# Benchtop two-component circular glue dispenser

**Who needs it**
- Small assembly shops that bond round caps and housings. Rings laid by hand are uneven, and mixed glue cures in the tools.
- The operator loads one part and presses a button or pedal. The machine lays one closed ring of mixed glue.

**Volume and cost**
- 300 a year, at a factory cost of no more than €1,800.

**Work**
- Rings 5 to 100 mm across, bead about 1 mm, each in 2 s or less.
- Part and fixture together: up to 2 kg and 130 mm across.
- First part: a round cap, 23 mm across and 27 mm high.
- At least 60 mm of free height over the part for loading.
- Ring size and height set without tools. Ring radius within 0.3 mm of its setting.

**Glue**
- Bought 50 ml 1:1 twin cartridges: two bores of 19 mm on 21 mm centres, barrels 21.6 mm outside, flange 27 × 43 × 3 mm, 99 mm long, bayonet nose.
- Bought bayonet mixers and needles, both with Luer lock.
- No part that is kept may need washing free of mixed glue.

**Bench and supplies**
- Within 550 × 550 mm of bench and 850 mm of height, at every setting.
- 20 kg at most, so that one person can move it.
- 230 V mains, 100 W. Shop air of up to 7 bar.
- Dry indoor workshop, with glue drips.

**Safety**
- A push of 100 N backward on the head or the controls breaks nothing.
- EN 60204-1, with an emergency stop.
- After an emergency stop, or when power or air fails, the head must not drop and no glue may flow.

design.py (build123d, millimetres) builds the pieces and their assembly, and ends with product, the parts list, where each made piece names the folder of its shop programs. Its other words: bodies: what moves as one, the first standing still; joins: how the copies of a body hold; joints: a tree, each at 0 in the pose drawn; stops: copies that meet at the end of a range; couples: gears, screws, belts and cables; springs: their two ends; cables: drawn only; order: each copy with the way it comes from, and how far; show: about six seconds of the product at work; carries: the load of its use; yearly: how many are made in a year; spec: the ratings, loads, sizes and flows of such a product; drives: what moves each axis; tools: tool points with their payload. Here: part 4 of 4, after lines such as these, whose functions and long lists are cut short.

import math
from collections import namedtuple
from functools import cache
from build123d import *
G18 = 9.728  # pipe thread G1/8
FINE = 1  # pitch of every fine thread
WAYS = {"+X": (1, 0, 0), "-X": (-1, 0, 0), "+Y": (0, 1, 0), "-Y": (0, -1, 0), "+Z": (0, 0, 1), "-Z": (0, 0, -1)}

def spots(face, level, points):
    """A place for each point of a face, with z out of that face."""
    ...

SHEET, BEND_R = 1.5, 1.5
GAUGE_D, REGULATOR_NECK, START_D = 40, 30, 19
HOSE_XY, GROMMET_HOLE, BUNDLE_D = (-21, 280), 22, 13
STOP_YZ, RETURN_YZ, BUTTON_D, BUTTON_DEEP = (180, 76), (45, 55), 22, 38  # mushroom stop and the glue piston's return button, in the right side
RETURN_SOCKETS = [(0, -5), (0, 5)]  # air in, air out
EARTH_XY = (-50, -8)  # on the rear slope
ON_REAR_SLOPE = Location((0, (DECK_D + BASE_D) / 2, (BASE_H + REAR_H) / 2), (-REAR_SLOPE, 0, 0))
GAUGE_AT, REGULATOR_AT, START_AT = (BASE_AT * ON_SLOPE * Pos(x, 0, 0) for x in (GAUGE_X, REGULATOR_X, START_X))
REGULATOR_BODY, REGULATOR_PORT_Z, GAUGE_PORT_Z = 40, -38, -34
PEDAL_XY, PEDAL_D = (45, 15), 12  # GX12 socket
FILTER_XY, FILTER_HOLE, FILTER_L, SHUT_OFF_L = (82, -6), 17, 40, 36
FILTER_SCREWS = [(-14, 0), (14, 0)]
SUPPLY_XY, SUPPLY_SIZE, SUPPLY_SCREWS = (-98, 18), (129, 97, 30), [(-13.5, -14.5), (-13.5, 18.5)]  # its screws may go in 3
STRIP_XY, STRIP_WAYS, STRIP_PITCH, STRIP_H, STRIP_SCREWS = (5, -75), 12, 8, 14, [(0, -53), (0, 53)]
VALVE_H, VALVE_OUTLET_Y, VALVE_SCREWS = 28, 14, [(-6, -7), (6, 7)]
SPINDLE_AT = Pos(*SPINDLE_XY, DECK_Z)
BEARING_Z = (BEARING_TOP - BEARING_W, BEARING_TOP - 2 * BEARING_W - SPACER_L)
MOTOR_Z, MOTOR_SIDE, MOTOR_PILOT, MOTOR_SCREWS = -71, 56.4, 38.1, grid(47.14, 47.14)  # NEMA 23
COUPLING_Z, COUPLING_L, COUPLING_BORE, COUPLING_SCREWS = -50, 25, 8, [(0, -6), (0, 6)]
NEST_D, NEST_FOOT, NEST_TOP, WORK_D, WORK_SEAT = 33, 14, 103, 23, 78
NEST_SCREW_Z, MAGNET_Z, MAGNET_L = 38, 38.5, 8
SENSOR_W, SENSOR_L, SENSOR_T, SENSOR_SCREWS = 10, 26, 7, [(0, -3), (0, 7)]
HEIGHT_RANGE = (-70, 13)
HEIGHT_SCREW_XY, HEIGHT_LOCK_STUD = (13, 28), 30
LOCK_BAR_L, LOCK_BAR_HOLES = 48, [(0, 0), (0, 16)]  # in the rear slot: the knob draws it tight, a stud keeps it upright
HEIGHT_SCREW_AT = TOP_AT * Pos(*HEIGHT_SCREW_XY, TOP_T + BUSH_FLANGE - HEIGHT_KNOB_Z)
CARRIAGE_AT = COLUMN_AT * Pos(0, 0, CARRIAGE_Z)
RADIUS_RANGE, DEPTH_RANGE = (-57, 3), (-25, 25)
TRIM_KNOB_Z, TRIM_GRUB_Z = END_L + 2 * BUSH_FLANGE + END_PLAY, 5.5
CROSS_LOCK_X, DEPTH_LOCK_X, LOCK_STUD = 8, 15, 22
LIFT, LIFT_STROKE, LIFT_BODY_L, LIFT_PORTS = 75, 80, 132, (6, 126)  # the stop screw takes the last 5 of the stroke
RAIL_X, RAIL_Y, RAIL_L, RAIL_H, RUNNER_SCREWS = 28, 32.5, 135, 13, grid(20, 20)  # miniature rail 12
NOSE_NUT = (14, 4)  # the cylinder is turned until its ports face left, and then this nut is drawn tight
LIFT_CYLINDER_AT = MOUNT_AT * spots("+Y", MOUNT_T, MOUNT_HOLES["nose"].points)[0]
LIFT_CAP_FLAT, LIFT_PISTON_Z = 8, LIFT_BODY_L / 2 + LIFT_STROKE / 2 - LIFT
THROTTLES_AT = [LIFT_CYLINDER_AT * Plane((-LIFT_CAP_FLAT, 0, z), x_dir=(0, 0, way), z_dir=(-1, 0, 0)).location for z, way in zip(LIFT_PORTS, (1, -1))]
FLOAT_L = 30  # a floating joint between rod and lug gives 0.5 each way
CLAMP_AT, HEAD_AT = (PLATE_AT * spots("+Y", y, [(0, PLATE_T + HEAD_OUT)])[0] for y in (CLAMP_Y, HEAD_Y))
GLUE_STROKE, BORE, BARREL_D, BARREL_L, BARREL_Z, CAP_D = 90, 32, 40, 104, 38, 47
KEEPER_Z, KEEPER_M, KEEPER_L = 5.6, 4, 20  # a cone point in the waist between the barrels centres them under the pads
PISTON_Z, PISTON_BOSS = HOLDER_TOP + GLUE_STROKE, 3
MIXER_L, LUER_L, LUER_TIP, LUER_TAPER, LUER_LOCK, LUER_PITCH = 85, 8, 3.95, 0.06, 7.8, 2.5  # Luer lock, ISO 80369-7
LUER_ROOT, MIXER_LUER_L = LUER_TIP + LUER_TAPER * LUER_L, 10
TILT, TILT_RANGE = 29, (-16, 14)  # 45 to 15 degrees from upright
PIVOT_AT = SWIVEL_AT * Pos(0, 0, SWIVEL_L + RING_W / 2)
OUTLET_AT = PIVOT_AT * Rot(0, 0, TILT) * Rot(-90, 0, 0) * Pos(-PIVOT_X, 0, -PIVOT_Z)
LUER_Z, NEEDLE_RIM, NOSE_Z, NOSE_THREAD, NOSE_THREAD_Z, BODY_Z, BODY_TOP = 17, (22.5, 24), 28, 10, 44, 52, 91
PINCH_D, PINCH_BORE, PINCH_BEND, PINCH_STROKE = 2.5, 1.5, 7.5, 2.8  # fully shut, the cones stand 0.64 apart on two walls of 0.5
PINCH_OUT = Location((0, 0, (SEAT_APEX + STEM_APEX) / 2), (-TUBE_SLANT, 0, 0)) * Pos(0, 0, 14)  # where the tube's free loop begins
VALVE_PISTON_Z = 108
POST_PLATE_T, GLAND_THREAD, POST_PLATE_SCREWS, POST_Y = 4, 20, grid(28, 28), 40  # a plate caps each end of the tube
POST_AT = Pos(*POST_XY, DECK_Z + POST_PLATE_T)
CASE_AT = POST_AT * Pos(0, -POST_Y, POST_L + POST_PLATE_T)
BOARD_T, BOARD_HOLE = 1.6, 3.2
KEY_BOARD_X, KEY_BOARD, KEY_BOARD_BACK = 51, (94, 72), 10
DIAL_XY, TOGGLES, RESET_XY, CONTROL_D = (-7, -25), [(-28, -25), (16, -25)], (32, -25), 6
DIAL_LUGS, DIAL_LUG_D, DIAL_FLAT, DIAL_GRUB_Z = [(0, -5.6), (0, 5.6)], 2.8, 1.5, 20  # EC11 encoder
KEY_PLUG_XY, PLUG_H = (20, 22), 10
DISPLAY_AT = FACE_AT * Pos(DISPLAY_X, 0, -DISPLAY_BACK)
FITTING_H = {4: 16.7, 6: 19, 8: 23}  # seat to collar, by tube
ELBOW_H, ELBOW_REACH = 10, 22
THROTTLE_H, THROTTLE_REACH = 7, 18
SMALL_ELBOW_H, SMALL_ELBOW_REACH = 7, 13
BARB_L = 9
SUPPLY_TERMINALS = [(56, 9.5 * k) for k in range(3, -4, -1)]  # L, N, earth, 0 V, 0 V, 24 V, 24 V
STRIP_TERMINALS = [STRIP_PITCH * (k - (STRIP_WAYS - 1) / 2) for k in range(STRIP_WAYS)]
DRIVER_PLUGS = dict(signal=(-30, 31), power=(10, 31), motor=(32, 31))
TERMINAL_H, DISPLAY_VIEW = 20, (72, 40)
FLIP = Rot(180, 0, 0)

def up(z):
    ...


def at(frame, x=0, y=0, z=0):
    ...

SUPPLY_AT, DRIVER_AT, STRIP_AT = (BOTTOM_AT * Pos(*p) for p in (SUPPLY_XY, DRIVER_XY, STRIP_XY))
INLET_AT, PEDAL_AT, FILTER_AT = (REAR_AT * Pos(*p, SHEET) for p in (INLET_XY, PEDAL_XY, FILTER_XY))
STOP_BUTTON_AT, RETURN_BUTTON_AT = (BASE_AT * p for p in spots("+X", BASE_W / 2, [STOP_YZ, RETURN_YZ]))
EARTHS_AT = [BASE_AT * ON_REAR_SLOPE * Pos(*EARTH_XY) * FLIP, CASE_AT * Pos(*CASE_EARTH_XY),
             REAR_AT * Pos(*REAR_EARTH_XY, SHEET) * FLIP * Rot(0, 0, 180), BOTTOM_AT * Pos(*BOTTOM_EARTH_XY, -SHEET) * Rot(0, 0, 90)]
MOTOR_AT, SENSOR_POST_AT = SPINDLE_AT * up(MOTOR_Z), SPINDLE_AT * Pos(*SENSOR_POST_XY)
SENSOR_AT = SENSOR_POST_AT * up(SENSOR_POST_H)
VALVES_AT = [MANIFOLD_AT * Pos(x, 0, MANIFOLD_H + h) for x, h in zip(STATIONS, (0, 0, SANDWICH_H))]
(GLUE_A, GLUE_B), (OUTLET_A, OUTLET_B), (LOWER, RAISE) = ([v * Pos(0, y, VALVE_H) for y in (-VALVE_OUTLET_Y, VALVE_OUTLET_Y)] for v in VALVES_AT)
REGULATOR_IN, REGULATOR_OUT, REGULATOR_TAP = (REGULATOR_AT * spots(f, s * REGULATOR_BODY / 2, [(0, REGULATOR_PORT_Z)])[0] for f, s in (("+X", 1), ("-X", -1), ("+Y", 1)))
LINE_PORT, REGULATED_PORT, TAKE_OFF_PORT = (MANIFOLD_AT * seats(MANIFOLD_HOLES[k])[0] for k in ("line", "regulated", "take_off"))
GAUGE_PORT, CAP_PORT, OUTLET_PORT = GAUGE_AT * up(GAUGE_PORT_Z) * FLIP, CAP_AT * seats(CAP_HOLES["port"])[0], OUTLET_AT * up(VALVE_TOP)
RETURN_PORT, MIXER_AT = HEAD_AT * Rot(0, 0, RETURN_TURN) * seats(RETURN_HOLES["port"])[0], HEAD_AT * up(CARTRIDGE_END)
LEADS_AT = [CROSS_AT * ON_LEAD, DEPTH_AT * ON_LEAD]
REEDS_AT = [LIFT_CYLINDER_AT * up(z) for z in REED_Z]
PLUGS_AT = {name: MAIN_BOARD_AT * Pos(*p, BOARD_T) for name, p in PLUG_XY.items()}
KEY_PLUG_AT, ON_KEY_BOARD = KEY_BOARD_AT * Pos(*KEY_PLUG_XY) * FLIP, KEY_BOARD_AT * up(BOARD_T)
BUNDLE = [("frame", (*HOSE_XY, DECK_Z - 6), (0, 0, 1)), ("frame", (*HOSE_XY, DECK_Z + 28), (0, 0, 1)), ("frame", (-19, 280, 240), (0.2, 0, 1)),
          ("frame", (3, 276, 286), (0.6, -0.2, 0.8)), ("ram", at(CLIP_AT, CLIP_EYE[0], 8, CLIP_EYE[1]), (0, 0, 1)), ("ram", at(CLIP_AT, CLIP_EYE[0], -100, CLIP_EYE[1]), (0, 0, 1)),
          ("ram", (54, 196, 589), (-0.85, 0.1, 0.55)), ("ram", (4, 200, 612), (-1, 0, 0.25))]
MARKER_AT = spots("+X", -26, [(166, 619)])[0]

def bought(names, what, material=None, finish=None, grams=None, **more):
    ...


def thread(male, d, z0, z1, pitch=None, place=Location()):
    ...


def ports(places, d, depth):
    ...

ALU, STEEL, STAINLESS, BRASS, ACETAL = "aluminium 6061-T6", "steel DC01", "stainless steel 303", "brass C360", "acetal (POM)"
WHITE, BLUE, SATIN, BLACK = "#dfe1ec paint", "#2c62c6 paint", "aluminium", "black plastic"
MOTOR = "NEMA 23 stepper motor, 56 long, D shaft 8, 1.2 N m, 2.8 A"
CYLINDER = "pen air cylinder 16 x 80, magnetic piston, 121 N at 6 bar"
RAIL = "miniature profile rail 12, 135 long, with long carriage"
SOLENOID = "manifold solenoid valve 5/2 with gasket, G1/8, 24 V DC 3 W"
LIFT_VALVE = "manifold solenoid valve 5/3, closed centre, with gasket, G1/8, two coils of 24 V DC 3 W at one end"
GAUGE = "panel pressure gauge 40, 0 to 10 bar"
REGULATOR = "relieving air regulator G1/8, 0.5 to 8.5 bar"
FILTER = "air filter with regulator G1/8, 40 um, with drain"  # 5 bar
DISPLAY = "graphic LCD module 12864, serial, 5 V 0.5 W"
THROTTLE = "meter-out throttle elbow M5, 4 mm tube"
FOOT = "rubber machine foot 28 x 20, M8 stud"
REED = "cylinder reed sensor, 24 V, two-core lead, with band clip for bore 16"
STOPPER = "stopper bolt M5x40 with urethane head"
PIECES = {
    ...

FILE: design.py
    **bought("Stack screw", "ISO4762 M4x40"),
    **bought("Guide screw", "ISO4762 M4x45"),
    **bought("Post screw", "ISO4762 M4x10"),
    **bought("Ram screw", "ISO4762 M5x12"),
    **bought("Nut plate screw", "ISO4762 M5x16"),
    **bought("Sensor post screw", "ISO10642 M5x20"),
    **bought("Pad screw", "ISO10642 M3x10"),
    **bought("Spindle screw", "ISO4762 M5x20", finish="blackened steel"),
    **bought("Strap screw", "ISO4762 M5x20", finish="stainless steel"),
    **bought("Swivel screw", "ISO4762 M5x55", finish="brass"),  # yellow zinc
    **bought("Column screw", "ISO4762 M8x30"),
    **bought("Supply screw", "ISO7380 M3x5"),
    **bought("Lid screw, Main screw, Key screw, Face screw", "ISO7380 M3x6", finish="blackened steel"),
    **bought("Home screw, Bezel screw, Dog screw", "ISO7380 M3x16", finish="stainless steel"),
    **bought("Rear cover screw, Bottom cover screw, Manifold screw, Clip screw, Case screw, Bench bracket screw", "ISO7380 M4x8"),
    **bought("Plate screw", "ISO7380 M4x12", finish="stainless steel"),
    **bought("Corner foot screw", "ISO7380 M5x10", finish="stainless steel"),
    **bought("Corner slot screw", "ISO7380 M5x12", finish="stainless steel"),
    **bought("Column foot screw", "ISO7380 M6x16", finish="stainless steel"),
    **bought("Head clamp screw", "ISO10642 M5x16"),
    **bought("Top plate screw", "ISO10642 M8x20", finish="stainless steel"),
    **bought("Gib screw", "ISO4026 M3x10"),
    **bought("Keeper screw", "ISO4026 M3x4"),
    **bought("Dial set screw", "ISO4026 M3x6"),
    **bought("Coupling set screw", "ISO4026 M4x6"),
    **bought("Knob set screw", "ISO4026 M4x8"),
    **bought("Nest set screw", "ISO4026 M5x10"),
    **bought("Rear gib screw", "ISO4026 M4x25"),
    **bought("Side gib screw", "ISO4026 M4x20"),
    **bought("Rail dowel", "ISO2338 3x8"),
    **bought("Short dowel", "ISO2338 3x10"),
    **bought("Long dowel", "ISO2338 3x16"),
    **bought("Bezel nut, Gib lock nut", "ISO4032 M3"),
    **bought("Supply washer", "ISO7089 M3"),
    **bought("Swivel washer, Corner washer", "ISO7089 M5"),
    **bought("Earth nut, Carriage gib nut", "ISO4032 M4"),
    **bought("Lock nut", "ISO4032 M5"),
    **bought("Foot nut", "blind rivet nut M8, flat head, sheet 0.5-3, steel", "steel", "zinc steel", 6.7, set=True, threads=thread(False, 8, 4.5, 12.5)),
    **bought("Case foot", "FOOT 10x3"),
    **bought("Jam nut", "ISO4035 M8x1"),
    **bought("Floor clinch nut, Face clinch nut, Lid clinch nut", "CLINCH M3"),
    **bought("Lip clinch nut, Rear clinch nut, Side clinch nut", "CLINCH M4"),
    **bought("Main standoff", "STANDOFF M3x10"),
    **bought("Earth stud", "STUD M4x12"),
    **bought("Index pin", "hardened dowel ISO 8734, 4 m6 x 40", "bearing steel 100Cr6", "ground steel", 4),
    **bought("Home magnet", "magnet in a set screw M6x8, with locking patch", "stainless steel 303", "stainless steel", 1.4, threads=thread(True, 6, -MAGNET_L, 0)),
    **bought("Bearing outer ring, Bearing inner ring", "BEARING 6001"),
    **bought("Cap seal", "ORING 33x1.5"),
    **bought("Piston seal", "ORING 27.5x2.5"),
    **bought("Valve piston seal", "ORING 9.5x1.5"),
    **bought("Barrel seal", "ORING 34x1.5"),
    **bought("Plunger seal", "ORING 6x1.5"),
    **bought("Key standoff", "tapped weld bush ISO 13918 IT, M3, 5 x 10", "aluminium 5052-H32", SATIN, 0.4, threads=thread(False, 3, 3, KEY_BOARD_BACK)),
    **bought("Bezel spacer", "spacer sleeve 5 x 3.2 x 6", "PA6", "white plastic", 0.1),
    **bought("Knob pin", "spring pin ISO 8752 2 x 14", "spring steel", "blackened steel", 0.2),
    **bought("Circlip", "shaft circlip DIN 471 12 x 1", "spring steel", "blackened steel", 0.5, flexible=True),
    **bought("Slot nut", "sliding T-nut M5 for slot 8", "steel", "zinc steel", 3.5, threads=thread(False, 5, -4.2, 1.6)),
    **bought("Slot bar", "long T-nut 48, two M5, for slot 8", "steel", "zinc steel", 26, threads=ports(spots("+Z", 1.6, LOCK_BAR_HOLES), 5, 5.8)),
    **bought("Slot bar stud", "ISO4026 M5x12"),
    **bought("Corner bracket", "cast corner bracket 26 x 26 x 17 for profile 30", "aluminium A380", SATIN, 11),
    **bought("Bush", "flanged sintered bush 6 x 8 x 5", "sintered bronze", "bronze", 1.2),
    **bought("Foot", FOOT, "rubber", "black rubber", 15),
    **bought("Foot stud", FOOT, "steel", "zinc steel", 13, threads=thread(True, 8, 0, 14.5)),
    **bought("Grommet", "rubber grommet, hole 22, bore 17", "rubber", "#d9d9de plastic", 1.5),
    **bought("Post bush", "conduit nipple M20x1.5 x 14, smooth bore", "PA6", BLACK, 2, threads=thread(True, GLAND_THREAD, -13, 0, 1.5)),
    **bought("Cable gland", "cable gland M20x1.5 with multiple insert", "PA6", "grey plastic", 9, threads=thread(True, GLAND_THREAD, -8, 0, 1.5)),
    **bought("Hose clip", "nylon P-clip 13", "PA6", "white plastic", 1),
    **bought("Hose marker", "marker sleeve for 4 mm hose", "PVC", "#2b3fa8 plastic", 0.4),
    **bought("Hose tie", "cable tie 3.6 x 100", "PA6", BLACK, 0.3),
    **bought("Outlet tie", "cable tie 2.5 x 100", "PA6", BLACK, 0.1),
    **bought("Toothed washer", "toothed lock washer DIN 6798 A, M4", "spring steel", "zinc steel", 0.1),
    **bought("Earth terminal", "crimp ring terminal M4", "copper", "tin", 1),
    **bought("Height knob", "star knob 27, bore 6, cross drilled", "PA6-GF30", BLACK, 10),
    **bought("Height lock", "star knob 25, M5x30 stud", "steel and PA6", BLACK, 11, threads=thread(True, 5, -HEIGHT_LOCK_STUD, 0)),
    **bought("Trim knob", "fluted knob 23 x 12, bore 6, tapped M4", "aluminium", BLACK, 11, threads=ports(spots("+Y", 11, [(0, TRIM_GRUB_Z)]), 4, 8)),
    **bought("Trim lock", "fluted thumb screw M4x22, brass tip", "steel and PA6", BLACK, 6, threads=thread(True, 4, -LOCK_STUD, 0)),
    **bought("Cartridge keeper", "knurled thumb screw M4x20, cone point", "stainless steel 303", "stainless steel", 3.5, threads=thread(True, KEEPER_M, 2 - KEEPER_L, 0)),
    **bought("Dial knob", "control knob 18 x 14 for 6 mm shaft, tapped M3", "aluminium", "#33312f plastic", 8, threads=ports(spots("+Y", 9, [(0, DIAL_GRUB_Z)]), 3, 6)),

    **bought("Stepper motor", MOTOR, "laminated steel", "black paint", 660),
    **bought("Stepper shaft", MOTOR, "steel", "ground steel", 40),
    **bought("Coupling", "flexible beam coupling 20 x 25, bores 8, 2 N m", "aluminium", SATIN, 16, threads=ports(spots("+X", 10, COUPLING_SCREWS), 4, 6)),
    # the two parts that are being glued together
    **bought("Workpiece", "workpiece: small end cap 23 x 27", "PA6", BLACK, 12, prop=True),
    **bought("Workpiece boss", "workpiece: small end cap 23 x 27", ACETAL, "white plastic", 0.2, prop=True),
    **bought("Lift rail", RAIL, "bearing steel", "ground steel", 88),
    **bought("Lift runner", RAIL, "bearing steel", "ground steel", 54, threads=ports(spots("+Z", RAIL_H, RUNNER_SCREWS), 3, 4)),
    **bought("Lift cylinder", CYLINDER, "stainless steel 304 and aluminium", "chrome", 62,
             threads=thread(True, 10, -8, 0, FINE) + ports(spots("-X", -LIFT_CAP_FLAT, [(0, z) for z in LIFT_PORTS]), 5, 4.5)),
    **bought("Lift rod", CYLINDER, "stainless steel", "chrome", 30, threads=thread(True, 5, -28 - LIFT, -11 - LIFT)),
    **bought("Nose nut", "cylinder mounting nut M10x1, 14 across flats", "brass", "nickel", 3, threads=thread(False, 10, 0, NOSE_NUT[1], FINE)),
    **bought("Floating joint", "miniature floating joint M5 for a bore 16 cylinder", "steel", "zinc steel", 18, threads=thread(True, 5, -8, 0) + thread(False, 5, FLOAT_L - 7, FLOAT_L)),
    **bought("Throttle", THROTTLE, "nickel brass and PBT", BLACK, 8, threads=thread(True, 5, -3.5, 0)),
    **bought("Throttle collet", THROTTLE, ACETAL, "#2b3fa8 plastic", 1),
    **bought("Stop bolt", STOPPER, "steel", "zinc steel", 8, threads=thread(True, 5, -48, -8)),
    **bought("Stop buffer", STOPPER, "TPU", BLACK, 0.2),
    **bought("Twin cartridge", "twin cartridge 50 ml 1:1 with bayonet nose", "PP", "#45a9ee plastic", 70),
    **bought("Static mixer", "bayonet static mixer, 16 elements, Luer lock tip", "PP", "#efece0 plastic", 8, threads=thread(False, LUER_LOCK, 2 - MIXER_L, MIXER_LUER_L - MIXER_L, LUER_PITCH)),
    **bought("Mixer barb", "female Luer lock fitting with nut for 2.5 tube, 10 bar", "PP", "#efece0 plastic", 0.5, threads=thread(True, LUER_LOCK, 1.5, MIXER_LUER_L - 0.4, LUER_PITCH)),
    **bought("Pinch tube", "polyurethane tube 2.5 x 1.5, 10 bar", "TPU", "#dcd8d2 plastic", 0.2, tube=PINCH_D),
    **bought("Needle", "dispensing needle 18 gauge, Luer lock hub", "stainless steel 304", "stainless steel", 2),
    **bought("Glue barb", "male Luer barb for tube of 1.5 bore", "PP", "#efece0 plastic", 0.2),

    **bought("Gauge case", GAUGE, "steel and brass", "chrome", 55, threads=thread(True, GAUGE_D, -22, 0, FINE) + thread(False, 5, GAUGE_PORT_Z, GAUGE_PORT_Z + 6)),
    **bought("Gauge dial", GAUGE, "aluminium", "white paint", 3),
    **bought("Gauge pointer", GAUGE, "aluminium", "black paint", 0.1),
    **bought("Gauge window", GAUGE, "PC", "clear", 1.3),
    **bought("Gauge ring nut", "panel ring nut M40x1", "steel", "zinc steel", 12, threads=thread(False, GAUGE_D, 0, 4, FINE)),
    **bought("Regulator", REGULATOR, "aluminium A380", SATIN, 160,
             threads=thread(True, REGULATOR_NECK, -SHEET, 9, 1.5) + ports([REGULATOR_AT.inverse() * p for p in (REGULATOR_IN, REGULATOR_OUT, REGULATOR_TAP)], G18, 8)),
    **bought("Regulator knob", REGULATOR, ACETAL, BLACK, 15),

    **bought("Regulator nut", "panel nut M30x1.5", ACETAL, BLACK, 4, threads=thread(False, REGULATOR_NECK, 0, 7, 1.5)),
    **bought("Air filter", FILTER, "aluminium A380", SATIN, 150, threads=ports([FLIP, up(FILTER_L)], G18, 8) + ports(spots("-Z", 0, FILTER_SCREWS), 4, 8)),
    **bought("Filter bowl", FILTER, "PC", "clear", 30),
    **bought("Shut off valve", "hand slide valve 3/2, G1/8", "aluminium and brass", "nickel", 35, threads=thread(True, G18, -6, 0) + ports([up(SHUT_OFF_L)], G18, 8)),
    **bought("Return button", "push button air valve 3/2, normally closed, 22 mm, flat head, for 4 mm tube", "PA6", BLACK, 30, threads=thread(True, BUTTON_D, -14, 0, FINE)),
    **bought("Lift regulator", "sandwich regulator with gasket, for a manifold valve 18 wide, set to 2.5 bar", "aluminium", SATIN, 60),
    **bought("Lift valve", LIFT_VALVE, "aluminium", SATIN, 65, threads=ports(spots("+Z", VALVE_H, [(0, -VALVE_OUTLET_Y), (0, VALVE_OUTLET_Y)]), G18, 8)),
    **bought("Lift coils", LIFT_VALVE, "PA6 over copper", BLACK, 75),
    **bought("Solenoid valve", SOLENOID, "aluminium", SATIN, 60, threads=ports(spots("+Z", VALVE_H, [(0, -VALVE_OUTLET_Y), (0, VALVE_OUTLET_Y)]), G18, 8)),
    **bought("Solenoid coil", SOLENOID, "PA6 over copper", BLACK, 60),
    **bought("Port blank", "blanking screw G1/8 with seal", "brass", "nickel", 7, threads=thread(True, G18, -6, 0)),
    **bought("Silencer", "sintered silencer G1/8", "sintered bronze", "bronze", 7, threads=thread(True, G18, -6, 0)),
    **bought("Air inlet fitting", "push-in fitting G1/8, 8 mm tube", "brass", "nickel", 15, threads=thread(True, G18, -6, 0)),
    **bought("Line fitting", "push-in fitting G1/8, 6 mm tube", "brass", "nickel", 10, threads=thread(True, G18, -6, 0)),
    **bought("Line elbow", "swivel push-in elbow G1/8, 6 mm tube", "brass and PBT", BLACK, 12, threads=thread(True, G18, -6, 0)),
    **bought("Work fitting", "push-in fitting G1/8, 4 mm tube", "brass", "nickel", 9, threads=thread(True, G18, -6, 0)),
    **bought("Small fitting", "push-in fitting M5, 4 mm tube", "brass", "nickel", 5, threads=thread(True, 5, -4, 0)),
    **bought("Return elbow", "miniature swivel push-in elbow M5, 4 mm tube", "brass and PBT", "#c9cace plastic", 3, threads=thread(True, 5, -3.5, 0)),
    **bought("Cap plug", "blanking screw M5 with seal", "steel", "blackened steel", 3, threads=thread(True, 5, -4, 0)),
    **bought("Brass fitting", "plain brass push-in fitting M5, 4 mm tube", "brass", "brass", 5, threads=thread(True, 5, -4, 0)),

    **bought("Mains inlet", "IEC C14 inlet with two-pole switch and 5 x 20 fuse T2A, 250 V, snap-in", "PA6", BLACK, 28),
    **bought("Power supply", "enclosed power supply 24 V 108 W, 4.5 A, 129 x 97 x 30", "aluminium", SATIN, 340, threads=ports(spots("-Z", 0, SUPPLY_SCREWS), 3, 5)),
    **bought("Stepper driver", "microstep driver 20 to 50 V, 4.2 A peak", "aluminium", "black paint", 280),
    **bought("Terminal strip", "barrier terminal strip, 12 ways, 15 A", "PA6 V0", BLACK, 60),
    **bought("Start button", "metal push button 19 mm, momentary, 5 A", "stainless steel 304", "stainless steel", 25, threads=thread(True, START_D, -16, 0, FINE)),
    **bought("Start button nut", "panel nut M19x1", "brass", "nickel", 4, threads=thread(False, START_D, 0, 3, FINE)),
    **bought("Stop button", "emergency stop 22 mm, low 40 mm mushroom head, twist release, 2 NC, 5 A", "PA6", "red plastic", 45, threads=thread(True, BUTTON_D, -14, 0, FINE)),
    **bought("Stop button nut", "panel nut M22x1", "PA6", BLACK, 2, threads=thread(False, BUTTON_D, 0, 5, FINE)),
    **bought("Pedal socket", "GX12 panel socket, 2 poles", "zinc", "nickel", 6, threads=thread(True, PEDAL_D, -12, 0, FINE)),
    **bought("Pedal socket nut", "panel nut M12x1", "brass", "nickel", 2, threads=thread(False, PEDAL_D, 0, 3, FINE)),
    **bought("Home sensor", "Hall proximity sensor, end sensing, NPN, 24 V", "PBT-GF30", BLACK, 6),
    **bought("Reed switch", REED, "PA6", "#c9cace plastic", 3),
    **bought("Reed band", REED, "stainless steel 304", "stainless steel", 0.8, flexible=True),
    **bought("Display", DISPLAY, "FR4 and steel", "black paint", 65),
    **bought("Display glass", DISPLAY, "glass", "#101a4a plastic", 4),
    **bought("Key switch", "tactile switch 6 x 6 with cap 10 x 7", "PA6", "#d3202c plastic", 1),
    **bought("Reset switch", "tactile switch 6 x 6 with round cap", "PA6", BLACK, 0.7),
    **bought("Toggle switch", "sub-miniature toggle switch, board mounting", "brass", "chrome", 3),
    **bought("Lamp", "red LED 5 mm on spacer", "epoxy", "#4a1420 plastic", 0.4),
    **bought("Encoder, Encoder shaft", "rotary encoder 11 mm, 20 detents", "zinc", "zinc steel", 3),
    **bought("Power connector", "keyed connector JST XH, 3 ways, 3 A", "PA6", "white plastic", 0.6),
    **bought("Small connector", "keyed connector JST XH, 4 ways, 3 A", "PA6", "white plastic", 0.8),
    **bought("Output connector", "keyed connector JST XH, 5 ways, 3 A", "PA6", "white plastic", 1),
    **bought("Step connector", "keyed connector JST XH, 6 ways, 3 A", "PA6", "white plastic", 1.1),
    **bought("Input connector", "keyed connector JST XH, 8 ways, 3 A", "PA6", "white plastic", 1.5),
    **bought("Large connector", "keyed connector JST XH, 10 ways, 3 A", "PA6", "white plastic", 1.8),
}


# ================================================================ bodies, joins and order
def copies(names):
    """"Gib, Bush-3, Foot*4" stands for Gib-1, Bush-3 and Foot-1 to Foot-4."""
    out = []
    for name in names.split(", "):
        piece, _, count = name.partition("*")
        out += [name] if "-" in name else [f"{piece}-{k + 1}" for k in range(int(count or 1))]
    return out


def join(how, host, names):
    return [[name, copies(host)[0], how] for name in copies(names)]


def toward(frame, way=(0, 0, 1)):
    return [round(c, 4) for c in at(frame, *way) - at(frame)]


def put(names, way=None, travel=60, **more):
    """way: an axis' name, or a place along whose z the piece comes."""
    step = {"put": [names] if names.startswith("@") else copies(names), **more}
    return step | ({"from": list(WAYS[way]) if isinstance(way, str) else toward(way), "travel": travel} if way else {})


def group(name, *steps):
    return {"group": name, "steps": list(steps)}


def earthing(k, *way, **more):
    return [put(f"{piece}-{k}", *way, **more) for piece in ("Earth terminal", "Toothed washer", "Earth nut")]


def trim_drive(name, k, way, back):
    return group(name, put(f"{name.capitalize()} block"), put(f"Bush-{2 * k + 1}", back), put(f"Bush-{2 * k + 2}", way), put(f"Trim screw-{k}", back),
                 put(f"Trim knob-{k}", way), put(f"Knob set screw-{k}", LEADS_AT[k - 1] * Rot(-90, 0, 0)))


BODIES = {
    "frame": copies("Base shell"),
    "spindle": copies("Spindle shaft, Bearing inner ring*2, Circlip, Coupling, Coupling set screw*2, Stepper shaft, Drip hub, Work nest, Nest set screw, Home magnet, Workpiece, Workpiece boss"),
    "height screw": copies("Height screw, Height knob, Knob pin, Jam nut*2"),
    "carriage": copies("Carriage, Height lock, Nut plate, Nut plate screw*2, Lead nut-1, Keeper screw-1, Slot bar, Slot bar stud, "
                       "Rear gib, Side gib, Rear gib screw*4, Side gib screw*2, Carriage gib nut*6, Short dowel*2, Long dowel*2, "
                       "Cross guide, Guide screw*4, Cross end block, Travel stop screw-1, End block screw*2, "
                       "Bush-3, Bush-4, Trim lock-1, Rod clamp, Rod clamp screw*2, Stop rod, Rod grip screw*2"),
    "radius screw": copies("Trim screw-1, Trim knob-1, Knob set screw-1"),
    "cross slide": copies("Cross slide, Depth block, Stack screw*4, Short dowel-3, Short dowel-4, Lead nut-2, Lead nut-3, Keeper screw-2, Keeper screw-3, Gib*2, Gib screw*6, Gib lock nut*6"),
    "ram": copies("Depth ram, Depth end block, Travel stop screw-2, End block screw-3, End block screw-4, Bush-5, Bush-6, Trim lock-2, Lift plate, Ram screw*2, Lift rail, Rail screw*5, "
                  "Cylinder mount, Mount screw*2, Lift cylinder, Throttle*2, Throttle collet*2, Reed switch*2, Reed band*2, Stop block, Stop block screw*3, Stop bolt, Stop buffer, Lock nut-1, "
                  "Long dowel-3, Long dowel-4, Rail dowel*2, Nose nut, Hose clip, Clip screw, Hose tie-3, Hose marker"),
    "depth screw": copies("Trim screw-2, Trim knob-2, Knob set screw-2"),
    "head": copies("Saddle, Lift runner, Runner screw*4, Rod lug, Lug screw*2, Floating joint, Lift rod, Lock nut-2, Backing plate, Plate screw*3, Stop dog, Dog strip, Dog screw*2, "
                   "Head clamp, Head clamp screw*2, Clamp strap, Strap screw*2, Cartridge holder, Glue barrel, Barrel cap, Cap seal, Cap plug, Small fitting-2, Barrel seal, Plunger seal*2, Return elbow, "
                   "Twin cartridge, Cartridge keeper, Static mixer, Mixer barb, Swivel post, Swivel washer, Swivel screw"),
    "plungers": copies("Glue piston, Piston seal, Plunger*2, Plunger pad*2, Pad screw*2"),
    "outlet": copies("Valve holder, Valve body, Valve barrel, Valve spring, Pinch tube, Nozzle, Needle, Brass fitting, Outlet tie, Glue barb"),
    "stem": copies("Valve piston, Valve piston seal"),
    "dial": copies("Encoder shaft, Dial knob, Dial set screw"),
    "pressure knob": copies("Regulator knob"),
}
MAIN_PLUGS = "Power connector, Output connector, Step connector, Small connector, Large connector, Input connector"
JOINS = [
    *join("weld", "Base shell", "Left side, Right side, Wall doubler"), *join("weld", "Left side", "Wall doubler"), *join("weld", "Post", "Post plate*2"),  # TIG, dressed before coating
    *join("stake", "Base shell", "Foot nut*4"), *join("glue", "Controller case", "Case foot*4"),
    # Clinch nuts, studs and standoffs hold by sheet that flows into their grooves
    *join("press", "Base shell", "Lip clinch nut*6, Rear clinch nut*4, Earth stud-1"),
    *join("press", "Left side", "Side clinch nut*2"), *join("press", "Right side", "Side clinch nut-3, Side clinch nut-4"),
    *join("press", "Bottom cover", "Floor clinch nut*4, Earth stud-4"), *join("press", "Rear cover", "Earth stud-3"),
    *join("press", "Controller case", "Face clinch nut*4, Lid clinch nut*4, Main standoff*4, Earth stud-2"),
    *join("weld", "Controller face", "Key standoff*4"),
    *join("snap", "Base shell", "Grommet"), *join("snap", "Rear cover", "Mains inlet"),
    *join("solder", "Main board", MAIN_PLUGS),
    *join("solder", "Key board", "Key switch*6, Lamp*3, Toggle switch*2, Reset switch, Encoder, Large connector-2"),
    *join("press", "Spindle shaft", "Bearing inner ring*2, Drip hub"), *join("snap", "Spindle shaft", "Circlip"),
    *join("rests", "Work nest", "Workpiece"), *join("press", "Deck stiffener", "Index pin"),
    *join("press", "Top plate", "Bush*2"), *join("press", "Cross end block", "Bush-3, Bush-4"), *join("press", "Depth end block", "Bush-5, Bush-6"),
    *join("press", "Height screw", "Knob pin"), *join("press", "Nut plate", "Lead nut-1"), *join("press", "Cross slide", "Lead nut-2"), *join("press", "Depth block", "Lead nut-3"),
    *join("press", "Carriage", "Short dowel*2"), *join("press", "Depth block", "Short dowel-3, Short dowel-4"), *join("press", "Lift plate", "Rail dowel*2"),
    *join("press", "Cross guide", "Long dowel*2"), *join("press", "Depth ram", "Long dowel-3, Long dowel-4"),
    *join("clamp", "Lift cylinder", "Reed band*2"), *join("glue", "Stop bolt", "Stop buffer"), *join("clamp", "Glue barrel", "Clamp strap"), *join("tie", "Brass fitting", "Outlet tie"),
    *join("press", "Twin cartridge", "Static mixer"),  # a sealing spigot locked by a quarter-turn bayonet
]
PANEL, BEHIND_PANEL, NEEDLE_END = GAUGE_AT, GAUGE_AT * FLIP, OUTLET_AT * FLIP
OVER_FRONT_LIP, OVER_REAR_LIP = ([[0, 0, 20], [0, y, 0], [0, 0, -80]] for y in (70, -70))
TO_REAR_WALL = [[0, -90, 0], [0, 0, -180]]
# Medium threadlocker goes on set screws in metal, on plungers and pad screws, and on the screws of the lift.
# The base lies on its deck while it is filled. Clinch nuts go into the sheet before it is bent, though they are put here.
ORDER = [
    put("Base shell"), group("left side", put("Left side"), put("Side clinch nut*2", "+X")), put("@left side", "-X"),
    group("right side", put("Right side"), put("Side clinch nut-3, Side clinch nut-4", "-X")), put("@right side", "+X"), put("Wall doubler", "-Z", 160),
    put("Lip clinch nut-1, Lip clinch nut-3, Lip clinch nut-5", path=OVER_FRONT_LIP), put("Lip clinch nut-2, Lip clinch nut-4, Lip clinch nut-6", path=OVER_REAR_LIP),
    put("Rear clinch nut*4", path=TO_REAR_WALL), put("Earth stud-1", ON_REAR_SLOPE), *earthing(1, EARTHS_AT[0], 160),
    put("Deck stiffener", "-Z", 160), put("Index pin", "+Z"), put("Column foot", "+Z"), put("Column foot screw*4", "+Z"), put("Grommet-1", "+Z"),
    put("Foot nut*4", "-Z"), put("Foot*4, Foot stud*4", "-Z"),
    group("home sensor", put("Sensor post"), put("Home sensor", "+Z"), put("Home screw*2", "+Z")), put("@home sensor", "+Z"), put("Sensor post screw", "-Z", 160),
    group("shaft", put("Spindle shaft"), put("Bearing outer ring-1, Bearing inner ring-1", "-Z"), put("Bearing spacer", "-Z"), put("Bearing outer ring-2, Bearing inner ring-2", "-Z"),
          put("Circlip", "-Z")),
    group("spindle unit", put("Bearing housing"), put("@shaft", "+Z"), put("Coupling", "-Z"), put("Coupling set screw-2", "+X"), put("Motor bracket", "-Z"), put("Bracket screw*4", "+Z"),
          put("Stepper motor, Stepper shaft", "-Z"), put("Flange screw*4", "-Z", 80), put("Coupling set screw-1", "+X")),
    put("@spindle unit", "-Z", 200), put("Spindle screw*4", "+Z"), put("Drip hub", "+Z", 90),
    group("nest", put("Work nest"), put("Home magnet", "+Y")), put("@nest", "+Z", 90), put("Nest set screw", "+X"), put("Workpiece, Workpiece boss", "+Z"),
    put("Gauge case, Gauge dial, Gauge pointer, Gauge window", PANEL), put("Gauge ring nut", BEHIND_PANEL, 45), put("Small fitting-1", BEHIND_PANEL, 20),
    group("regulator", put("Regulator, Regulator knob"), put("Line fitting-4", REGULATOR_IN), put("Line elbow", REGULATOR_OUT), put("Work fitting-6", REGULATOR_TAP)),
    put("@regulator", BEHIND_PANEL, 50), put("Regulator nut", PANEL), put("Start button", PANEL), put("Start button nut", BEHIND_PANEL, 45),
    put("Stop button, Return button", "+X"), put("Stop button nut-1", path=[[-42, 0, 0], [0, 0, -130]]), put("Stop button nut-2", path=[[-42, 0, 0], [0, 60, 0], [0, 0, -120]]),
    put("Column", "+Z"), put("Column screw*2", "-Z", 180), put("Slot nut*2", "+Z", 400), put("Corner bracket*2", "+Z", 400),
    put("Corner washer*2", "+Z"), put("Corner foot screw*2", "+Z"), put("Corner slot screw-1", "-Y"), put("Corner slot screw-2", "-X"),

    group("arm", put("Cross slide"), put("Lead nut-2", "+X"),
          group("depth block", put("Depth block"), put("Lead nut-3", "+Y"), put("Short dowel-3, Short dowel-4", "-Z")), put("@depth block", "+Z"), put("Stack screw*4", "-Z"),
          put("Keeper screw-2", "+Z"), put("Keeper screw-3", "+X"),
          put("Cross guide", "+X", 150), put("Gib-1", "+X", 100), put("Gib screw*3", "+Z"), put("Gib lock nut*3", "+Z"), put("Travel stop screw-1", "+Y"),
          put("Depth ram", "+Y", 150), put("Gib-2", "+Y", 130), put("Gib screw-4, Gib screw-5, Gib screw-6", "+X"),
          put("Gib lock nut-4, Gib lock nut-5, Gib lock nut-6", "+X"), put("Travel stop screw-2", "+Z"),
          trim_drive("cross end", 1, "+X", "-X"), put("@cross end", "+X", 110), put("Long dowel*2", "+Y"), put("End block screw*2", "+Y"),
          trim_drive("depth end", 2, "+Y", "-Y"), put("@depth end", "+Y", 110), put("Long dowel-3, Long dowel-4", "+Z"),
          put("End block screw-3, End block screw-4", "+Z"), put("Trim lock-2", "-Z"),
          put("Rod clamp", "+Z"), put("Rod clamp screw*2", "+Z"), put("Stop rod", "+X", 130), put("Rod grip screw*2", "-Y"),
          group("carriage", put("Carriage"), put("Short dowel*2", "-Y"), put("Rear gib", "-Y"), put("Rear gib screw*4", "+Y"), put("Carriage gib nut*4", "+Y"),
                put("Side gib", "-Y"), put("Side gib screw*2", "+X"), put("Carriage gib nut-5, Carriage gib nut-6", "+X")),
          put("@carriage", "+Y", 90), put("Guide screw*4", "+Y", 70),
          group("nut plate", put("Nut plate"), put("Lead nut-1", "+Z"), put("Keeper screw-1", "+Y")), put("@nut plate", "-Z"), put("Nut plate screw*2", "-Z"), put("Trim lock-1", "-Z"),
          put("Slot bar", "+Z"), put("Slot bar stud", "+Y"), put("Height lock", "+Y"),
          group("lift plate", put("Lift plate"), put("Rail dowel*2", "-Y")), put("@lift plate", "-Y"), put("Ram screw*2", "-Y"), put("Hose clip", "+Y"), put("Clip screw", "+Y"),
          put("Lift rail", "-Y"), put("Rail screw*5", "-Y"), put("Lift runner", "+Z", 140),
          group("stop", put("Stop block"), put("Lock nut-1", "+Z"), put("Stop bolt, Stop buffer", "+Z")), put("@stop", "-Y"), put("Stop block screw*3", "-Y"),
          group("saddle", put("Saddle"), put("Rod lug", "+Y"), put("Lug screw*2", "-Y"), put("Floating joint", "+Z")), put("@saddle", "-Y"), put("Runner screw*4", "-Y"),
          group("cylinder", put("Cylinder mount"), put("Lift cylinder, Lift rod", "+Z", 120), put("Nose nut", "-Z", 120), put("Lock nut-2", "-Z")),
          put("@cylinder", "+Z", 120), put("Mount screw*2", "+Z", 160),
          put("Reed switch*2, Reed band*2", "+Y"), put("Throttle*2, Throttle collet*2", "-X")),
    put("@arm", "+Z", 200),
    group("height drive", put("Top plate"), put("Bush-1", "-Z"), put("Bush-2", "+Z"), put("Height screw", "-Z"), put("Height knob", "+Z"), put("Knob pin", "+X")),
    put("@height drive", "+Z", 190), put("Top plate screw", "+Z"), put("Jam nut-1", "-Z", 30), put("Jam nut-2", "-Z", 30),
    group("plate", put("Backing plate"), put("Head clamp", "-Y"), put("Head clamp screw*2", "+Y"), put("Stop dog", "+Y"), put("Dog strip", "-Y"), put("Dog screw*2", "-Y")),
    put("@plate", "-Y"), put("Plate screw*3", "-Y"),
    group("glue drive", put("Cartridge holder"), put("Plunger seal*2", "+Z"), put("Barrel seal", "+Z"), put("Return elbow", RETURN_PORT),
          put("Plunger*2", "-Z", 150), group("piston", put("Glue piston"), put("Piston seal", "+Z")), put("@piston", "+Z"), put("Plunger pad*2", "-Z"), put("Pad screw*2", "-Z"),
          put("Glue barrel", "+Z", 120), put("Cap seal", "+Z"), put("Barrel cap", "+Z"), put("Cap plug", "+Z"), put("Small fitting-2", CAP_PORT)),
    put("@glue drive", "-Y"), put("Clamp strap", "-Y"), put("Strap screw*2", "-Y"),
    group("outlet valve", put("Valve body"), put("Valve holder", OUTLET_AT), put("Valve spring", OUTLET_AT),
          group("stem", put("Valve piston"), put("Valve piston seal", OUTLET_AT)), put("@stem", OUTLET_AT), put("Valve barrel", OUTLET_AT), put("Brass fitting", OUTLET_AT),
          put("Pinch tube", in_place="threaded"), put("Glue barb", NEEDLE_END), put("Needle", NEEDLE_END), put("Nozzle", NEEDLE_END)),
    put("Swivel post", "-Y"), put("@outlet valve", "-Y"), put("Swivel washer", "-Y"), put("Swivel screw", "-Y", 70),
    put("Twin cartridge", "-Y"), put("Cartridge keeper", "+X"), group("mixer", put("Static mixer"), put("Mixer barb", "-Z")),
    put("@mixer", turn={"at": list(at(MIXER_AT)), "axis": [0, 0, 1], "angle": 90}, path=[[0, 0, -14], [80, 0, 0]]),

    group("post", put("Post"), put("Post plate-1", "+Z"), put("Post plate-2", "-Z"), put("Post bush", "-Z")), put("@post", "+Z"), put("Post screw*4", "-Z", 160),
    group("controller", put("Controller case"), put("Face clinch nut*4", "+Y", 20), put("Lid clinch nut*4", "-Y", 20),
          put("Main standoff*4, Earth stud-2", "-Z"), *earthing(2, "+Z", 100), put("Case foot*4", "-Z")),
    put("@controller", "+Z"), put("Case screw*4", "+Z", 100), put("Cable gland", "+Z", 100),
    group("main board", put("Main board"), put(MAIN_PLUGS, "+Z")), put("@main board", "+Z", 100), put("Main screw*4", "+Z", 100),
    group("face", put("Controller face"), put("Key standoff*4", "+Y"), put("Bezel screw*4", "-Y"), put("Bezel spacer*4", "+Y"), put("Display, Display glass", "+Y"), put("Bezel nut*4", "+Y"),
          group("key board", put("Key board"), put("Key switch*6, Lamp*3, Toggle switch*2, Reset switch, Encoder, Encoder shaft", "-Y"), put("Large connector-2", "+Y")),
          put("@key board", "+Y"), put("Key screw*4", "+Y"), put("Dial knob", "-Y"), put("Dial set screw", "+Z")),
    put("@face", "-Y"), put("Face screw*4", "-Y"), put("Controller lid", "+Y", 140), put("Lid screw*4", "+Y"),
    group("rear", put("Rear cover"), put("Earth stud-3", "+Y"), *earthing(3, "-Y"), put("Mains inlet", "+Y"),
          put("Pedal socket", "+Y"), put("Pedal socket nut", "-Y"), put("Air filter, Filter bowl", "+Y"),
          put("Filter screw*2", "-Y"), put("Line fitting-5", "-Y"), put("Shut off valve", "+Y"), put("Air inlet fitting", "+Y")),
    put("@rear", "+Y"), put("Rear cover screw*4", "+Y"),
    group("floor", put("Bottom cover"), put("Floor clinch nut*4, Earth stud-4", "-Z"), *earthing(4, "+Z"),
          put("Power supply, Stepper driver, Terminal strip", "+Z"), put("Supply washer*2", "-Z"), put("Supply screw*2", "-Z"), put("Floor screw*4", "+Z"),
          group("valves", put("Manifold"), put("Line fitting-1, Silencer*2", "+X"), put("Line fitting-2", "-X"), put("Line fitting-3", "+Z"), put("Solenoid valve*2, Solenoid coil*2", "+Z"),
                put("Lift regulator", "+Z"), put("Lift valve, Lift coils", "+Z"), put("Station screw*4, Sandwich screw*2", "+Z"), put("Work fitting*5, Port blank", "+Z")),
          put("@valves", "+Z"), put("Manifold screw*2", "-Z")),
    put("@floor", "-Z", 100), put("Bottom cover screw*6", "-Z"),
    put("Bench bracket-1", "-X"), put("Bench bracket screw-1, Bench bracket screw-2", "-X"), put("Bench bracket-2", "+X"), put("Bench bracket screw-3, Bench bracket screw-4", "+X"),
    put("Hose tie*3, Outlet tie", in_place="tied"), put("Hose marker", "-X", 20),
]


# ================================================================ hoses and cables
def laid(d, *points, body="frame"):
    """Points and directions along straight runs whose corners are bent to 3.4 diameters."""
    points = [Vector(*p) for p in points]
    ways = [(b - a).normalized() for a, b in zip(points, points[1:])]
    out = [(body, points[0], ways[0])]
    for corner, before, after in zip(points[1:], ways, ways[1:]):
        cut = 3.4 * d * math.tan(math.radians(before.get_angle(after) / 2))
        out += [(body, corner - before * cut, before), (body, corner + after * cut, after)]
    return out + [(body, points[-1], ways[-1])]


def cable(d, finish, through):
    return {"d": d, "finish": finish, "through": [[body, [round(c, 2) for c in p], [round(c, 3) for c in Vector(*way).normalized()]] for body, p, way in through]}


def link(d, finish, start, out, end, back, *between):
    """From one place to another, leaving each along its z."""
    return cable(d, finish, laid(d, at(start), at(start, z=out), *between, at(end, z=back), at(end)))


def bundled(lane, last):
    """A lane of the bundle: an angle round its middle, or None for the middle itself."""
    across, deep = (0 if lane is None else (BUNDLE_D - 4) / 2 * f(math.radians(lane)) for f in (math.cos, math.sin))
    planes = [Plane(p, x_dir=Vector(0, 1, 0).cross(Vector(way)), z_dir=way) for _, p, way in BUNDLE]
    return [(body, plane.from_local_coords((across, deep)), way) for (body, _, way), plane in zip(BUNDLE[:last], planes)]


def to_head(d, finish, start, level, lane, last, *rest, below=None):
    run = bundled(lane, last)
    first, hole = at(start), run[0][1]
    return cable(d, finish, laid(d, first, *(below or [(first.X, first.Y, level)]), (hole.X, hole.Y, level), hole)[:-1] + run + list(rest))


def into(body, place):
    return body, at(place), toward(place, (0, 0, -1))


def up_the_post(d, finish, lane, start, out, end, back, below=()):
    x, y, _ = at(POST_AT, *(4.8 * f(math.radians(72 * lane)) for f in (math.cos, math.sin)))
    level = below[-1][2] if below else at(start, z=out).Z
    return link(d, finish, start, out, end, back, *below, (x, y, level), (x, y, max(at(end, z=back).Z, at(CASE_AT).Z + 45)))


def strip(way, side):
    return STRIP_AT * Pos(7 * side, STRIP_TERMINALS[way], STRIP_H)


HOSE, GREY, EARTH = "#dcd8d2 plastic", "grey plastic", "#7fb53a plastic"
SUPPLY = [SUPPLY_AT * Pos(*p, TERMINAL_H) for p in SUPPLY_TERMINALS]
DRIVER = {name: DRIVER_AT * Pos(*p, TERMINAL_H) for name, p in DRIVER_PLUGS.items()}
PLUG = {name: p * up(PLUG_H) for name, p in PLUGS_AT.items()}
INLET_TABS = [INLET_AT * Pos(x, y, -32) * FLIP for x, y in ((-7, -15), (7, -15), (0, -11))]
EARTH_TAGS = [p * spots("+X", 17, [(0, SHEET + 2.5)])[0] for p in EARTHS_AT]
IN_4, IN_6 = up(FITTING_H[4] - 2), up(FITTING_H[6] - 2)
THROTTLE_ENDS = [p * spots("+X", THROTTLE_REACH - 2, [(0, THROTTLE_H)])[0] for p in THROTTLES_AT]
RETURN_IN, RETURN_OUT = (RETURN_BUTTON_AT * p for p in spots("-Z", 2 - BUTTON_DEEP, RETURN_SOCKETS))
RETURN_END = RETURN_PORT * spots("+Y", SMALL_ELBOW_REACH - 2, [(0, SMALL_ELBOW_H)])[0]
SENSOR_END = SENSOR_AT * spots("+Y", SENSOR_L / 2, [(0, SENSOR_T / 2)])[0]  # its lead runs low, and rises behind head and fixture
HOSES = [
    # 5 bar line air: filter, manifold, regulator; regulated air: gauge, glue valve, and from its port B to the return button
    link(6, HOSE, FILTER_AT * FLIP * IN_6, 25, LINE_PORT * IN_6, 23, (163, 280, 70), (163, 235, 38)),
    link(6, HOSE, TAKE_OFF_PORT * IN_6, 72, REGULATOR_IN * IN_6, 22, (0, 165, 140), (-1, 110, 128)),
    link(6, HOSE, REGULATOR_OUT * spots("+X", ELBOW_REACH - 2, [(0, ELBOW_H)])[0], 22, REGULATED_PORT * IN_6, 30, (-30, 175, 115)),
    link(4, HOSE, REGULATOR_TAP * IN_4, 18, GAUGE_PORT * IN_4, 20, at(REGULATOR_AT, 0, 53, -69)),
    link(4, HOSE, GLUE_B * IN_4, 48, RETURN_IN, 20, (119, 222, 142), (119, 222, 77)),
    # to the head: lower, raise, glue piston down and up, outlet valve
    to_head(4, HOSE, LOWER * IN_4, 126, 330, 8, ("ram", (-14, 184, 619), (0, -1, 0.1)), ("ram", (3, 167, 623), (1, 0, 0.35)), ("ram", (36, 166, 639), (1, 0, 0.6)), into("ram", THROTTLE_ENDS[1])),
    to_head(4, HOSE, RAISE * IN_4, 131, 275, 8, ("ram", (-26, 198, 616), (-1, 0, 0)), ("ram", (-43, 182, 616), (0, -1, 0)), *(("ram", at(MARKER_AT, z=z), (1, 0, 0)) for z in (-3, 3)),
            ("ram", (32, 166, 606), (1, 0, -0.55)), into("ram", THROTTLE_ENDS[0])),
    to_head(4, HOSE, GLUE_A * IN_4, 116, 127, 8, ("ram", (-26, 204, 610), (-1, 0, 0)), ("ram", (-43, 222, 612), (0, 1, 0)), ("ram", (-24, 240, 616), (1, 0, 0)),
            ("head", (55, 222, 598), (1, -0.5, -0.2)), ("head", (96, 178, 614), (0.35, -1, 0.25)), into("head", CAP_PORT * IN_4)),
    to_head(4, HOSE, RETURN_OUT, 111, 181, 8, ("ram", (-26, 202, 606), (-1, 0.15, 0)), ("ram", (-43, 222, 607), (0, 1, 0)), ("ram", (-24, 240, 611), (1, 0, 0)),
            ("head", (55, 222, 593), (1, -0.5, -0.2)), ("head", (93, 182, 590), (0.1, -1, 0)), ("head", at(RETURN_END, z=45), (0, 0, -1)),
            into("head", RETURN_END), below=[at(RETURN_OUT, z=14), (125, 250, 87), (100, 282, 111)]),
    to_head(4, HOSE, OUTLET_B * IN_4, 121, 28, 6, ("ram", (68, 196, 636), (-0.35, 0, 1)), ("head", (22, 172, 673), (-1, -0.45, 0)), ("head", (-46, 138, 614), (-0.15, -0.25, -1)),
            ("head", (-25, 114, 493), (0.3, -0.12, -1)), into("outlet", OUTLET_PORT * IN_4)),
    # mixed glue: the free loop of the pinch tube
    cable(PINCH_D, HOSE, [("head", at(MIXER_AT, z=-MIXER_L - BARB_L), (0, 0, -1)), ("head", (64, 127, 291), (-8, 16, 0)), ("outlet", (58, 135, 303), (-0.4, 0, 1)),
                          ("outlet", at(OUTLET_AT, 0, 30, 62), toward(OUTLET_AT)), ("outlet", at(OUTLET_AT, 0, 19, 75), (0, -1, 0)), into("outlet", OUTLET_AT * PINCH_OUT)]),
]
WIRES = [
    link(2.5, "brown plastic", INLET_TABS[0], 40, SUPPLY[0], 45), link(2.5, "blue plastic", INLET_TABS[1], 45, SUPPLY[1], 50),
    link(2.5, EARTH, INLET_TABS[2], 20, EARTH_TAGS[0], 11, (-22, 335, 110)), link(2.5, EARTH, EARTH_TAGS[0], 14, SUPPLY[2], 28, (EARTH_XY[0], 265, 75)),
    link(2.5, EARTH, EARTH_TAGS[2], 20, EARTH_TAGS[0], 22), link(2.5, EARTH, EARTH_TAGS[3], 12, SUPPLY[2], 22, at(EARTHS_AT[3], 29, 0, 43.5)),
    link(2.5, "red plastic", SUPPLY[5], 22, strip(11, -1), 28), link(2.5, BLACK, SUPPLY[3], 28, strip(10, -1), 34),
    link(5, GREY, strip(11, 1), 64, STOP_BUTTON_AT * up(-BUTTON_DEEP) * FLIP, 20, (95, 150, 105)),
    link(5, GREY, strip(9, -1), 40, DRIVER["power"], 34),
    link(5, GREY, DRIVER["motor"], 46, MOTOR_AT * spots("-X", -MOTOR_SIDE / 2 - 6, [(0, -48)])[0], 19, (27, 105, 93)),
    *(link(4, GREY, strip(8 - k, 1), 70 + 5 * k, v * Pos(0, 55, VALVE_H + 22), 18 + 5 * k) for k, v in enumerate(VALVES_AT)),
    link(3, GREY, strip(0, 1), 40, START_AT * up(-32) * FLIP, 20),
    link(3, GREY, strip(1, 1), 21, PEDAL_AT * up(-12) * FLIP, 22, (27, 100, 62), (22, 270, 62)),
    to_head(3, HOSE, strip(2, 1), 100, 228, 6, into("ram", REEDS_AT[0] * Pos(0, 12.5, -9) * FLIP)),
    to_head(3, HOSE, strip(3, 1), 104, 80, 6, into("ram", REEDS_AT[1] * Pos(0, 12.5, -9) * FLIP)),
    to_head(3, HOSE, strip(4, 1), 96, None, 4, ("frame", (22, 256, 293), (0.6, -1, 0)), ("frame", (61, 222, 274), (0.8, -0.7, -0.9)),
            ("frame", (82, 200, 218), (0, -0.15, -1)), ("frame", at(SENSOR_END, z=32), (0, -1, 0)), into("frame", SENSOR_END)),
    up_the_post(4, GREY, 2, strip(10, 1), 50, PLUG["power"], 38), up_the_post(4, GREY, 1, strip(7, -1), 62, PLUG["valves"], 44),
    up_the_post(4, GREY, 4, DRIVER["signal"], 62, PLUG["step"], 28), up_the_post(4.5, GREY, 0, strip(2, -1), 74, PLUG["inputs"], 38),
    up_the_post(2.5, EARTH, 3, EARTH_TAGS[0], 17, EARTH_TAGS[1], 20, below=[(-16, 325, 115), (-50, 315, 82)]),
    link(4, GREY, PLUG["keys"], 46, KEY_PLUG_AT * up(PLUG_H), 18),
    link(3, GREY, PLUG["display"], 54, DISPLAY_AT * Pos(0, 30, -BOARD_T - PLUG_H) * FLIP, 20),
]


def joint(name, kind, on, moves, place, span=None, axis=(0, 0, 1), **more):
    return {"name": name, "type": kind, "on": on, "moves": moves, "at": list(at(place)), "axis": toward(place, axis), **({"range": sorted(span)} if span else {}), **more}


def stop(name, value, pair):
    return {"joint": name, "at": value, "between": copies(pair)}


TURNS = 360 / FINE  # degrees of a hand screw for each mm
RAISED = {"lift": LIFT}
product = {
    "name": "Two-component circular glue dispenser",
    "yearly": 300,
    "pieces": PIECES,
    "bodies": BODIES,
    "joins": JOINS,
    "joints": [
        # Hand settings are made with the head raised and their lock undone; the locks are drawn tight
        joint("spindle", "hinge", "frame", "spindle", SPINDLE_AT * up(BEARING_Z[0])),
        joint("height knob", "hinge", "frame", "height screw", HEIGHT_SCREW_AT, [-TURNS * v for v in HEIGHT_RANGE], after=RAISED),
        joint("height", "slide", "frame", "carriage", CARRIAGE_AT, HEIGHT_RANGE, after=RAISED, holds_by=copies("Slot bar, Column")),
        joint("radius knob", "hinge", "carriage", "radius screw", LEADS_AT[0], [-TURNS * v for v in RADIUS_RANGE], after=RAISED, holds_by=copies("Trim lock-1, Trim screw-1")),
        joint("radius", "slide", "carriage", "cross slide", LEADS_AT[0], RADIUS_RANGE, after=RAISED),
        joint("depth", "slide", "cross slide", "ram", LEADS_AT[1], DEPTH_RANGE, after=RAISED),
        joint("depth knob", "hinge", "ram", "depth screw", LEADS_AT[1], [TURNS * v for v in DEPTH_RANGE], after=RAISED, holds_by=copies("Trim lock-2, Trim screw-2")),
        joint("lift", "slide", "ram", "head", LIFT_CYLINDER_AT, (0, LIFT)),
        joint("glue", "slide", "head", "plungers", HEAD_AT * up(PISTON_Z) * FLIP, (0, GLUE_STROKE)),
        joint("tilt", "hinge", "head", "outlet", PIVOT_AT * FLIP, TILT_RANGE, after=RAISED, holds_by=copies("Swivel post, Valve holder")),  # the range of use: it has no stops
        joint("valve", "slide", "outlet", "stem", OUTLET_AT * up(VALVE_PISTON_Z) * FLIP, (0, PINCH_STROKE)),
        joint("dial", "hinge", "frame", "dial", ON_KEY_BOARD * Pos(*DIAL_XY, 4), holds_by=copies("Encoder, Encoder shaft")),
        joint("pressure knob", "hinge", "frame", "pressure knob", REGULATOR_AT * up(20), holds_by=copies("Regulator, Regulator knob")),  # some turns between its own stops
    ],
    "stops": [
        stop("height", HEIGHT_RANGE[0], "Lead nut-1, Jam nut-1"), stop("height", HEIGHT_RANGE[1], "Carriage, Bush-1"),
        *(stop("radius", v, "Cross slide, Travel stop screw-1") for v in RADIUS_RANGE), *(stop("depth", v, "Depth block, Travel stop screw-2") for v in DEPTH_RANGE),
        stop("lift", 0, "Stop dog, Stop buffer"), stop("lift", LIFT, "Lift rod, Lift cylinder"),
        stop("glue", 0, "Glue piston, Barrel cap"), stop("glue", GLUE_STROKE, "Glue piston, Cartridge holder"),
        stop("valve", 0, "Valve piston, Valve barrel"), stop("valve", PINCH_STROKE, "Valve piston, Valve body"),
    ],
    "couples": [
        {"follows": "height", "drive": "height knob", "ratio": -1 / TURNS, "between": copies("Lead nut-1, Height screw")},
        {"follows": "radius", "drive": "radius knob", "ratio": -1 / TURNS, "between": copies("Lead nut-2, Trim screw-1")},
        {"follows": "depth", "drive": "depth knob", "ratio": 1 / TURNS, "between": copies("Lead nut-3, Trim screw-2")},
    ],
    "springs": [
        {"copy": "Valve spring-1", "from": ["outlet", list(at(OUTLET_AT, z=BODY_TOP))], "to": ["stem", list(at(OUTLET_AT, z=VALVE_PISTON_Z))]},
    ],
    # The glue valve needs 1.5 bar to shift; 4 bar give about 5 bar in the glue, and 300 N on the way home against 70 of seal drag at worst.
    # The piston's speed is that of a purge without the mixer. Air drives, before springs and seal friction: rated at their set pressures
    # (outlet 5 bar, glue 4, lift 2.5), peak at 7. The spindle runs 1:1, at 3200 steps a turn, up to 200 rpm.
    "drives": [
        {"joint": "spindle", "by": copies("Stepper motor, Stepper shaft"), "rated": 0.6, "peak": 1.2, "speed": 1200},
        {"joint": "lift", "by": copies("Lift cylinder, Lift rod"), "rated": 45, "peak": 125, "speed": 200},
        {"joint": "glue", "by": copies("Glue barrel, Glue piston"), "rated": 320, "peak": 560, "speed": 20},
        {"joint": "valve", "by": copies("Valve barrel, Valve piston"), "rated": 61, "peak": 85, "speed": 100},
    ],
    "tools": [{"on": "Work nest-1", "at": list(at(SPINDLE_AT, z=NEST_TOP)), "payload_kg": 2}, {"on": "Needle-1", "at": list(at(OUTLET_AT)), "payload_kg": 0}],
    "carries": [{"on": ["Work nest-1"], "newtons": 20}],
    # Rails: mains 100 to 240 V, 2 A, from the fused, switched inlet to the power supply; earth to the studs of base, both covers and controller.
    #   24 V, 4.5 A, from the power supply to the terminal strip, the main board and the sensors.
    #   24 V through the latching stop button to the stepper driver (2.8 A a phase) and the four valve coils (0.125 A each);
    #   the main board senses it and wants a fresh start. Without it the head stays where it is, the outlet shuts and the glue piston vents.
    #   5 V, 0.5 A, from the main board's converter to processor, key board and display.
    # Stepper: driver, four cores; step and direction from the main board's plug "step".
    # Lower, raise, outlet and glue coils: the main board's transistors, each with a diode, plug "valves", by the strip. The lowering coil stays on
    #   through the shot, and holds the dog on its stop. The raising coil goes off half a second after its reed switch answers; the closed centre
    #   then holds the head, even when the air is shut off. The override pins vent it by hand.
    # Start button, pedal, both reed switches and the home sensor: optocouplers, plug "inputs", by the strip.
    # Leads and hoses to both covers are cut 150 longer, so that a cover can lie beside the base
    "cables": HOSES + WIRES,
    "order": ORDER,
    "show": [
        {"move": {"valve": PINCH_STROKE}, "seconds": 0.2},
        {"move": {"lift": LIFT}, "seconds": 0.7},
        {"move": {"height knob": 12 * TURNS, "radius knob": 30 * TURNS, "depth knob": -12 * TURNS, "tilt": 10}, "seconds": 1},
        {"move": {"height knob": 0, "radius knob": 0, "depth knob": 0, "tilt": 0}, "seconds": 1},
        {"move": {"lift": 0}, "seconds": 0.7},
        {"move": {"valve": 0}, "seconds": 0.2},
        {"move": {"spindle": 380, "glue": 3}, "seconds": 2, "steady": True},
        {"move": {"valve": PINCH_STROKE}, "seconds": 0.2},
        {"move": {"lift": LIFT}, "seconds": 0.7},
    ],
    "spec": {"grams": 15700,
             "volts": 230, "watts": 100,
             "loads": [{"in": "Glue barrel-1", "bar": 7}, {"in": "Valve barrel-1", "bar": 7}, {"in": "Manifold-1", "bar": 7},
                       {"on": "Backing plate-1", "newtons": 100, "way": [0, 1, 0]}, {"on": "Post plate-1", "newtons": 100, "way": [0, 1, 0]},
                       {"on": "Stop bolt-1", "newtons": 155, "way": [0, 0, -1]}],
             "flows": [{"of": "glue", "bar": 5, "in": list(at(OUTLET_AT * PINCH_OUT, z=-1)), "out": list(at(OUTLET_AT, z=1)), "open": {"valve": 0}, "shut": {"valve": PINCH_STROKE}}]},
}
